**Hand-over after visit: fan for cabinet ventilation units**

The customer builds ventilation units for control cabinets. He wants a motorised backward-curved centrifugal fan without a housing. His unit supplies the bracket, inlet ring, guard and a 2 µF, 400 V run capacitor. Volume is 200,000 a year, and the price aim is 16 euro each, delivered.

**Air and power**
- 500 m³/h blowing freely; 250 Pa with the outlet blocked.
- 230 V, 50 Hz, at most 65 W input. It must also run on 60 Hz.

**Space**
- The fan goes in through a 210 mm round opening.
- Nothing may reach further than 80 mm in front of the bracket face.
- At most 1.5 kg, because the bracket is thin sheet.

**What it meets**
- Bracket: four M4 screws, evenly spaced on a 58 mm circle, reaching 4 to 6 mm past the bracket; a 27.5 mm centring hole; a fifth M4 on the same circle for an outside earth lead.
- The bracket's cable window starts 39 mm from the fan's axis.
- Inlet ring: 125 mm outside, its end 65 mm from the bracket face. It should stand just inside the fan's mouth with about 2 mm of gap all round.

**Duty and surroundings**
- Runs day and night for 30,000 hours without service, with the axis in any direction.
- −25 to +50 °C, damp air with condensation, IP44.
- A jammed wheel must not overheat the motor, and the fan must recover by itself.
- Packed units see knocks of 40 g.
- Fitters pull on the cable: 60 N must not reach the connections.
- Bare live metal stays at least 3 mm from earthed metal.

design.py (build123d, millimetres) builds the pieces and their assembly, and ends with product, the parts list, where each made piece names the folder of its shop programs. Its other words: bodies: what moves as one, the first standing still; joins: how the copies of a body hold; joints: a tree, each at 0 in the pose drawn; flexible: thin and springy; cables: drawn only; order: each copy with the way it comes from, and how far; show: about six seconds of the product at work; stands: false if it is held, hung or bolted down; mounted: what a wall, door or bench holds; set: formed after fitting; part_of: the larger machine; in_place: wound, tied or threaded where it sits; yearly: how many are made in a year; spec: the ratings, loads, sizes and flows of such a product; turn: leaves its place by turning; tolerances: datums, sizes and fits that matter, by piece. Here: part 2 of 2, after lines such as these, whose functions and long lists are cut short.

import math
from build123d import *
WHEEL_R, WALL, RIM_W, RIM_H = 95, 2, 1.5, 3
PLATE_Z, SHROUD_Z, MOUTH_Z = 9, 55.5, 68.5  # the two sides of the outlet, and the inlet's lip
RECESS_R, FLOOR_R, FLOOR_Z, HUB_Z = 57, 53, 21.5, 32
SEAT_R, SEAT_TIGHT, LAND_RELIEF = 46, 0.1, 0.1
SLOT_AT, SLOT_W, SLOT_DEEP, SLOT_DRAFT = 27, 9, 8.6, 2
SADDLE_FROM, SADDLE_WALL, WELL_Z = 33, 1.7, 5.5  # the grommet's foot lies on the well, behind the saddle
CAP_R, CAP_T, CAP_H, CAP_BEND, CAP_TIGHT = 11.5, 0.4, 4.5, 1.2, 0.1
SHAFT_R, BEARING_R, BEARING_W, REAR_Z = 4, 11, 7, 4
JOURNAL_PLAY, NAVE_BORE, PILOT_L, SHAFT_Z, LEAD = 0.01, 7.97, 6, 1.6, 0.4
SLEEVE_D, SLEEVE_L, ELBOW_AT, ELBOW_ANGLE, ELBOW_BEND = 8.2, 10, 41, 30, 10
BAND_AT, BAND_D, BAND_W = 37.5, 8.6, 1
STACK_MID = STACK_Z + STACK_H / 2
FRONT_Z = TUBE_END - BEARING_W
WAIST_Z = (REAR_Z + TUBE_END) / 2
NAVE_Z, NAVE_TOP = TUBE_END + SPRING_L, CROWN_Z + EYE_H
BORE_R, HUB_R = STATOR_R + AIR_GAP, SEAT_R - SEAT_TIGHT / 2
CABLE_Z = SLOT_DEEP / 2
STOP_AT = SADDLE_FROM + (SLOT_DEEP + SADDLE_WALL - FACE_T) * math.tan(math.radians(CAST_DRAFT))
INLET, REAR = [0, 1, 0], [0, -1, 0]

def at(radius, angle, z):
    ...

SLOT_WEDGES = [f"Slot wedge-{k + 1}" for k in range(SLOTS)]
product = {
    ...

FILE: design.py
    "order": [
        {"put": ["Stator flange-1"]},
        {"put": ["Earth tag-1"], "from": INLET, "travel": 50},
        {"put": ["Toothed washer-1"], "from": INLET, "travel": 50},
        {"put": ["Earth screw-1"], "from": INLET, "travel": 50},
        {"group": "wound stator", "steps": [
            {"put": ["Stator stack-1"]},
            {"put": ["Slot insulation-1"], "from": REAR, "travel": 50},  # moulded in place
            {"put": ["Main winding-1"], "in_place": "wound"},
            {"put": ["Thermal protector-1"], "from": [0, 0, -1], "travel": 25},
            {"put": ["Phase tape-1", "Phase tape-2"], "in_place": "wound"},
            {"put": ["Auxiliary winding-1"], "in_place": "wound"},
            {"put": SLOT_WEDGES, "from": INLET, "travel": 40},
            {"put": ["Winding cap-1"], "from": INLET, "travel": 20},
            {"put": ["Winding cover-1"], "from": REAR, "travel": 20},
            # Winding leads and cores are soldered to the lugs on the cover's open back; the pegs are staked after that.
            {"put": [f"Contact lug-{k}" for k in (1, 2, 3)], "from": REAR, "travel": 15}]},
        {"group": "cable entry", "steps": [
            {"put": ["Mains cable-1"]},
            {"put": ["Cable grommet-1"], "from": INLET, "travel": 20}]},  # moulded in place
        # The cable is threaded out through the slot and its grommet swung home, while the wired stator waits over the tube.
        {"put": ["@cable entry"], "turn": {"at": list(at(STOP_AT, 0, SLOT_DEEP + SADDLE_WALL)), "axis": [0, 0, -1], "angle": 90 - ELBOW_ANGLE},
         "path": [[-4, 7, 0], [0, 55, 0]]},
        {"put": ["@wound stator"], "from": INLET, "travel": 50},  # the press's nest sets its angle by the slot openings
        {"put": ["Bearing outer ring-1", "Bearing inner ring-1"], "from": REAR, "travel": 20},
        {"put": ["Bearing outer ring-2", "Bearing inner ring-2"], "from": INLET, "travel": 20},
        {"group": "wheel", "steps": [
            {"put": ["Hub ring-1"]},
            {"put": ["Bladed plate-1"], "from": INLET, "travel": 30},  # moulded in place
            {"put": ["Shroud-1"], "from": INLET, "travel": 20}]},
        {"group": "rotor unit", "steps": [
            {"put": ["Rotor stack-1"]},
            {"put": ["Rotor bell-1"], "from": INLET, "travel": 50},  # cast in place
            {"put": ["Shaft-1"], "from": REAR, "travel": 60},
            {"put": ["@wheel"], "from": INLET, "travel": 65},
            {"put": ["Preload spring-1"], "from": REAR, "travel": 55}]},
        {"put": ["@rotor unit"], "from": INLET, "travel": 60},
        {"put": ["Circlip-1"], "from": REAR, "travel": 15},
        {"put": ["Centre cap-1"], "from": REAR, "travel": 15},
        # The whole rotor is then balanced; its weights, in pockets and on blades as needed, are left off
        {"put": [f"Ferrule-{k}" for k in (1, 2, 3, 4)], "from": REAR, "travel": 15},
    ],
    "show": [{"move": {"run": 1080}, "seconds": 6, "steady": True}],
    "stands": False,
    "mounted": ["Stator flange-1"],
    "part_of": "ventilation unit",  # which brings bracket, screws, inlet ring, guard, capacitor and fuse
    "tolerances": {
        "Stator flange": {"features": [{"at": [0, BEARING_R, z + BEARING_W / 2], "size": "JS6"} for z in (REAR_Z, FRONT_Z)]},
        "Centre cap": {"features": [{"at": [0, CAP_R + CAP_TIGHT / 2, CAP_H - 1], "size": [-0.035, 0.035]}]},
        "Hub ring": {"features": [{"at": [0, HUB_R, HUB_Z - 3], "size": [-0.05, 0.05]}]},
        "Rotor bell": {"features": [{"at": [0, SEAT_R, HUB_Z - 3], "size": "js7"}, {"at": [0, NAVE_BORE / 2, NAVE_TOP - 3], "size": "H7"}]},
        "Shaft": {"features": [{"at": [0, SHAFT_R - JOURNAL_PLAY / 2, WAIST_Z], "size": "js6"}]},
    },
    "spec": {
        # A wire or a splash through the dome's drain holes meets only the winding cap.
        "size": [2 * WHEEL_R, None, 2 * WHEEL_R], "grams": 1300, "volts": 230, "watts": 58, "rpm": 2500, "ip": 44, "celsius": [-25, 50],
        "mates": [["Stator flange-1", "PCD 58"], ["Stator flange-1", "M4"]],
        "loads": [{"joint": "run", "newton_metres": 0.117}, {"on": "Mains cable-1", "newtons": 60, "way": [1, 0, 0], "at": list(at(BAND_AT, 0, CABLE_Z))}],
        "flows": [{"of": "air", "bar": 0.0032, "in": list(at(50, 0, MOUTH_Z - 2)), "out": list(at(WHEEL_R - 3, 25, STACK_MID)), "bore": 20}],
    },
}
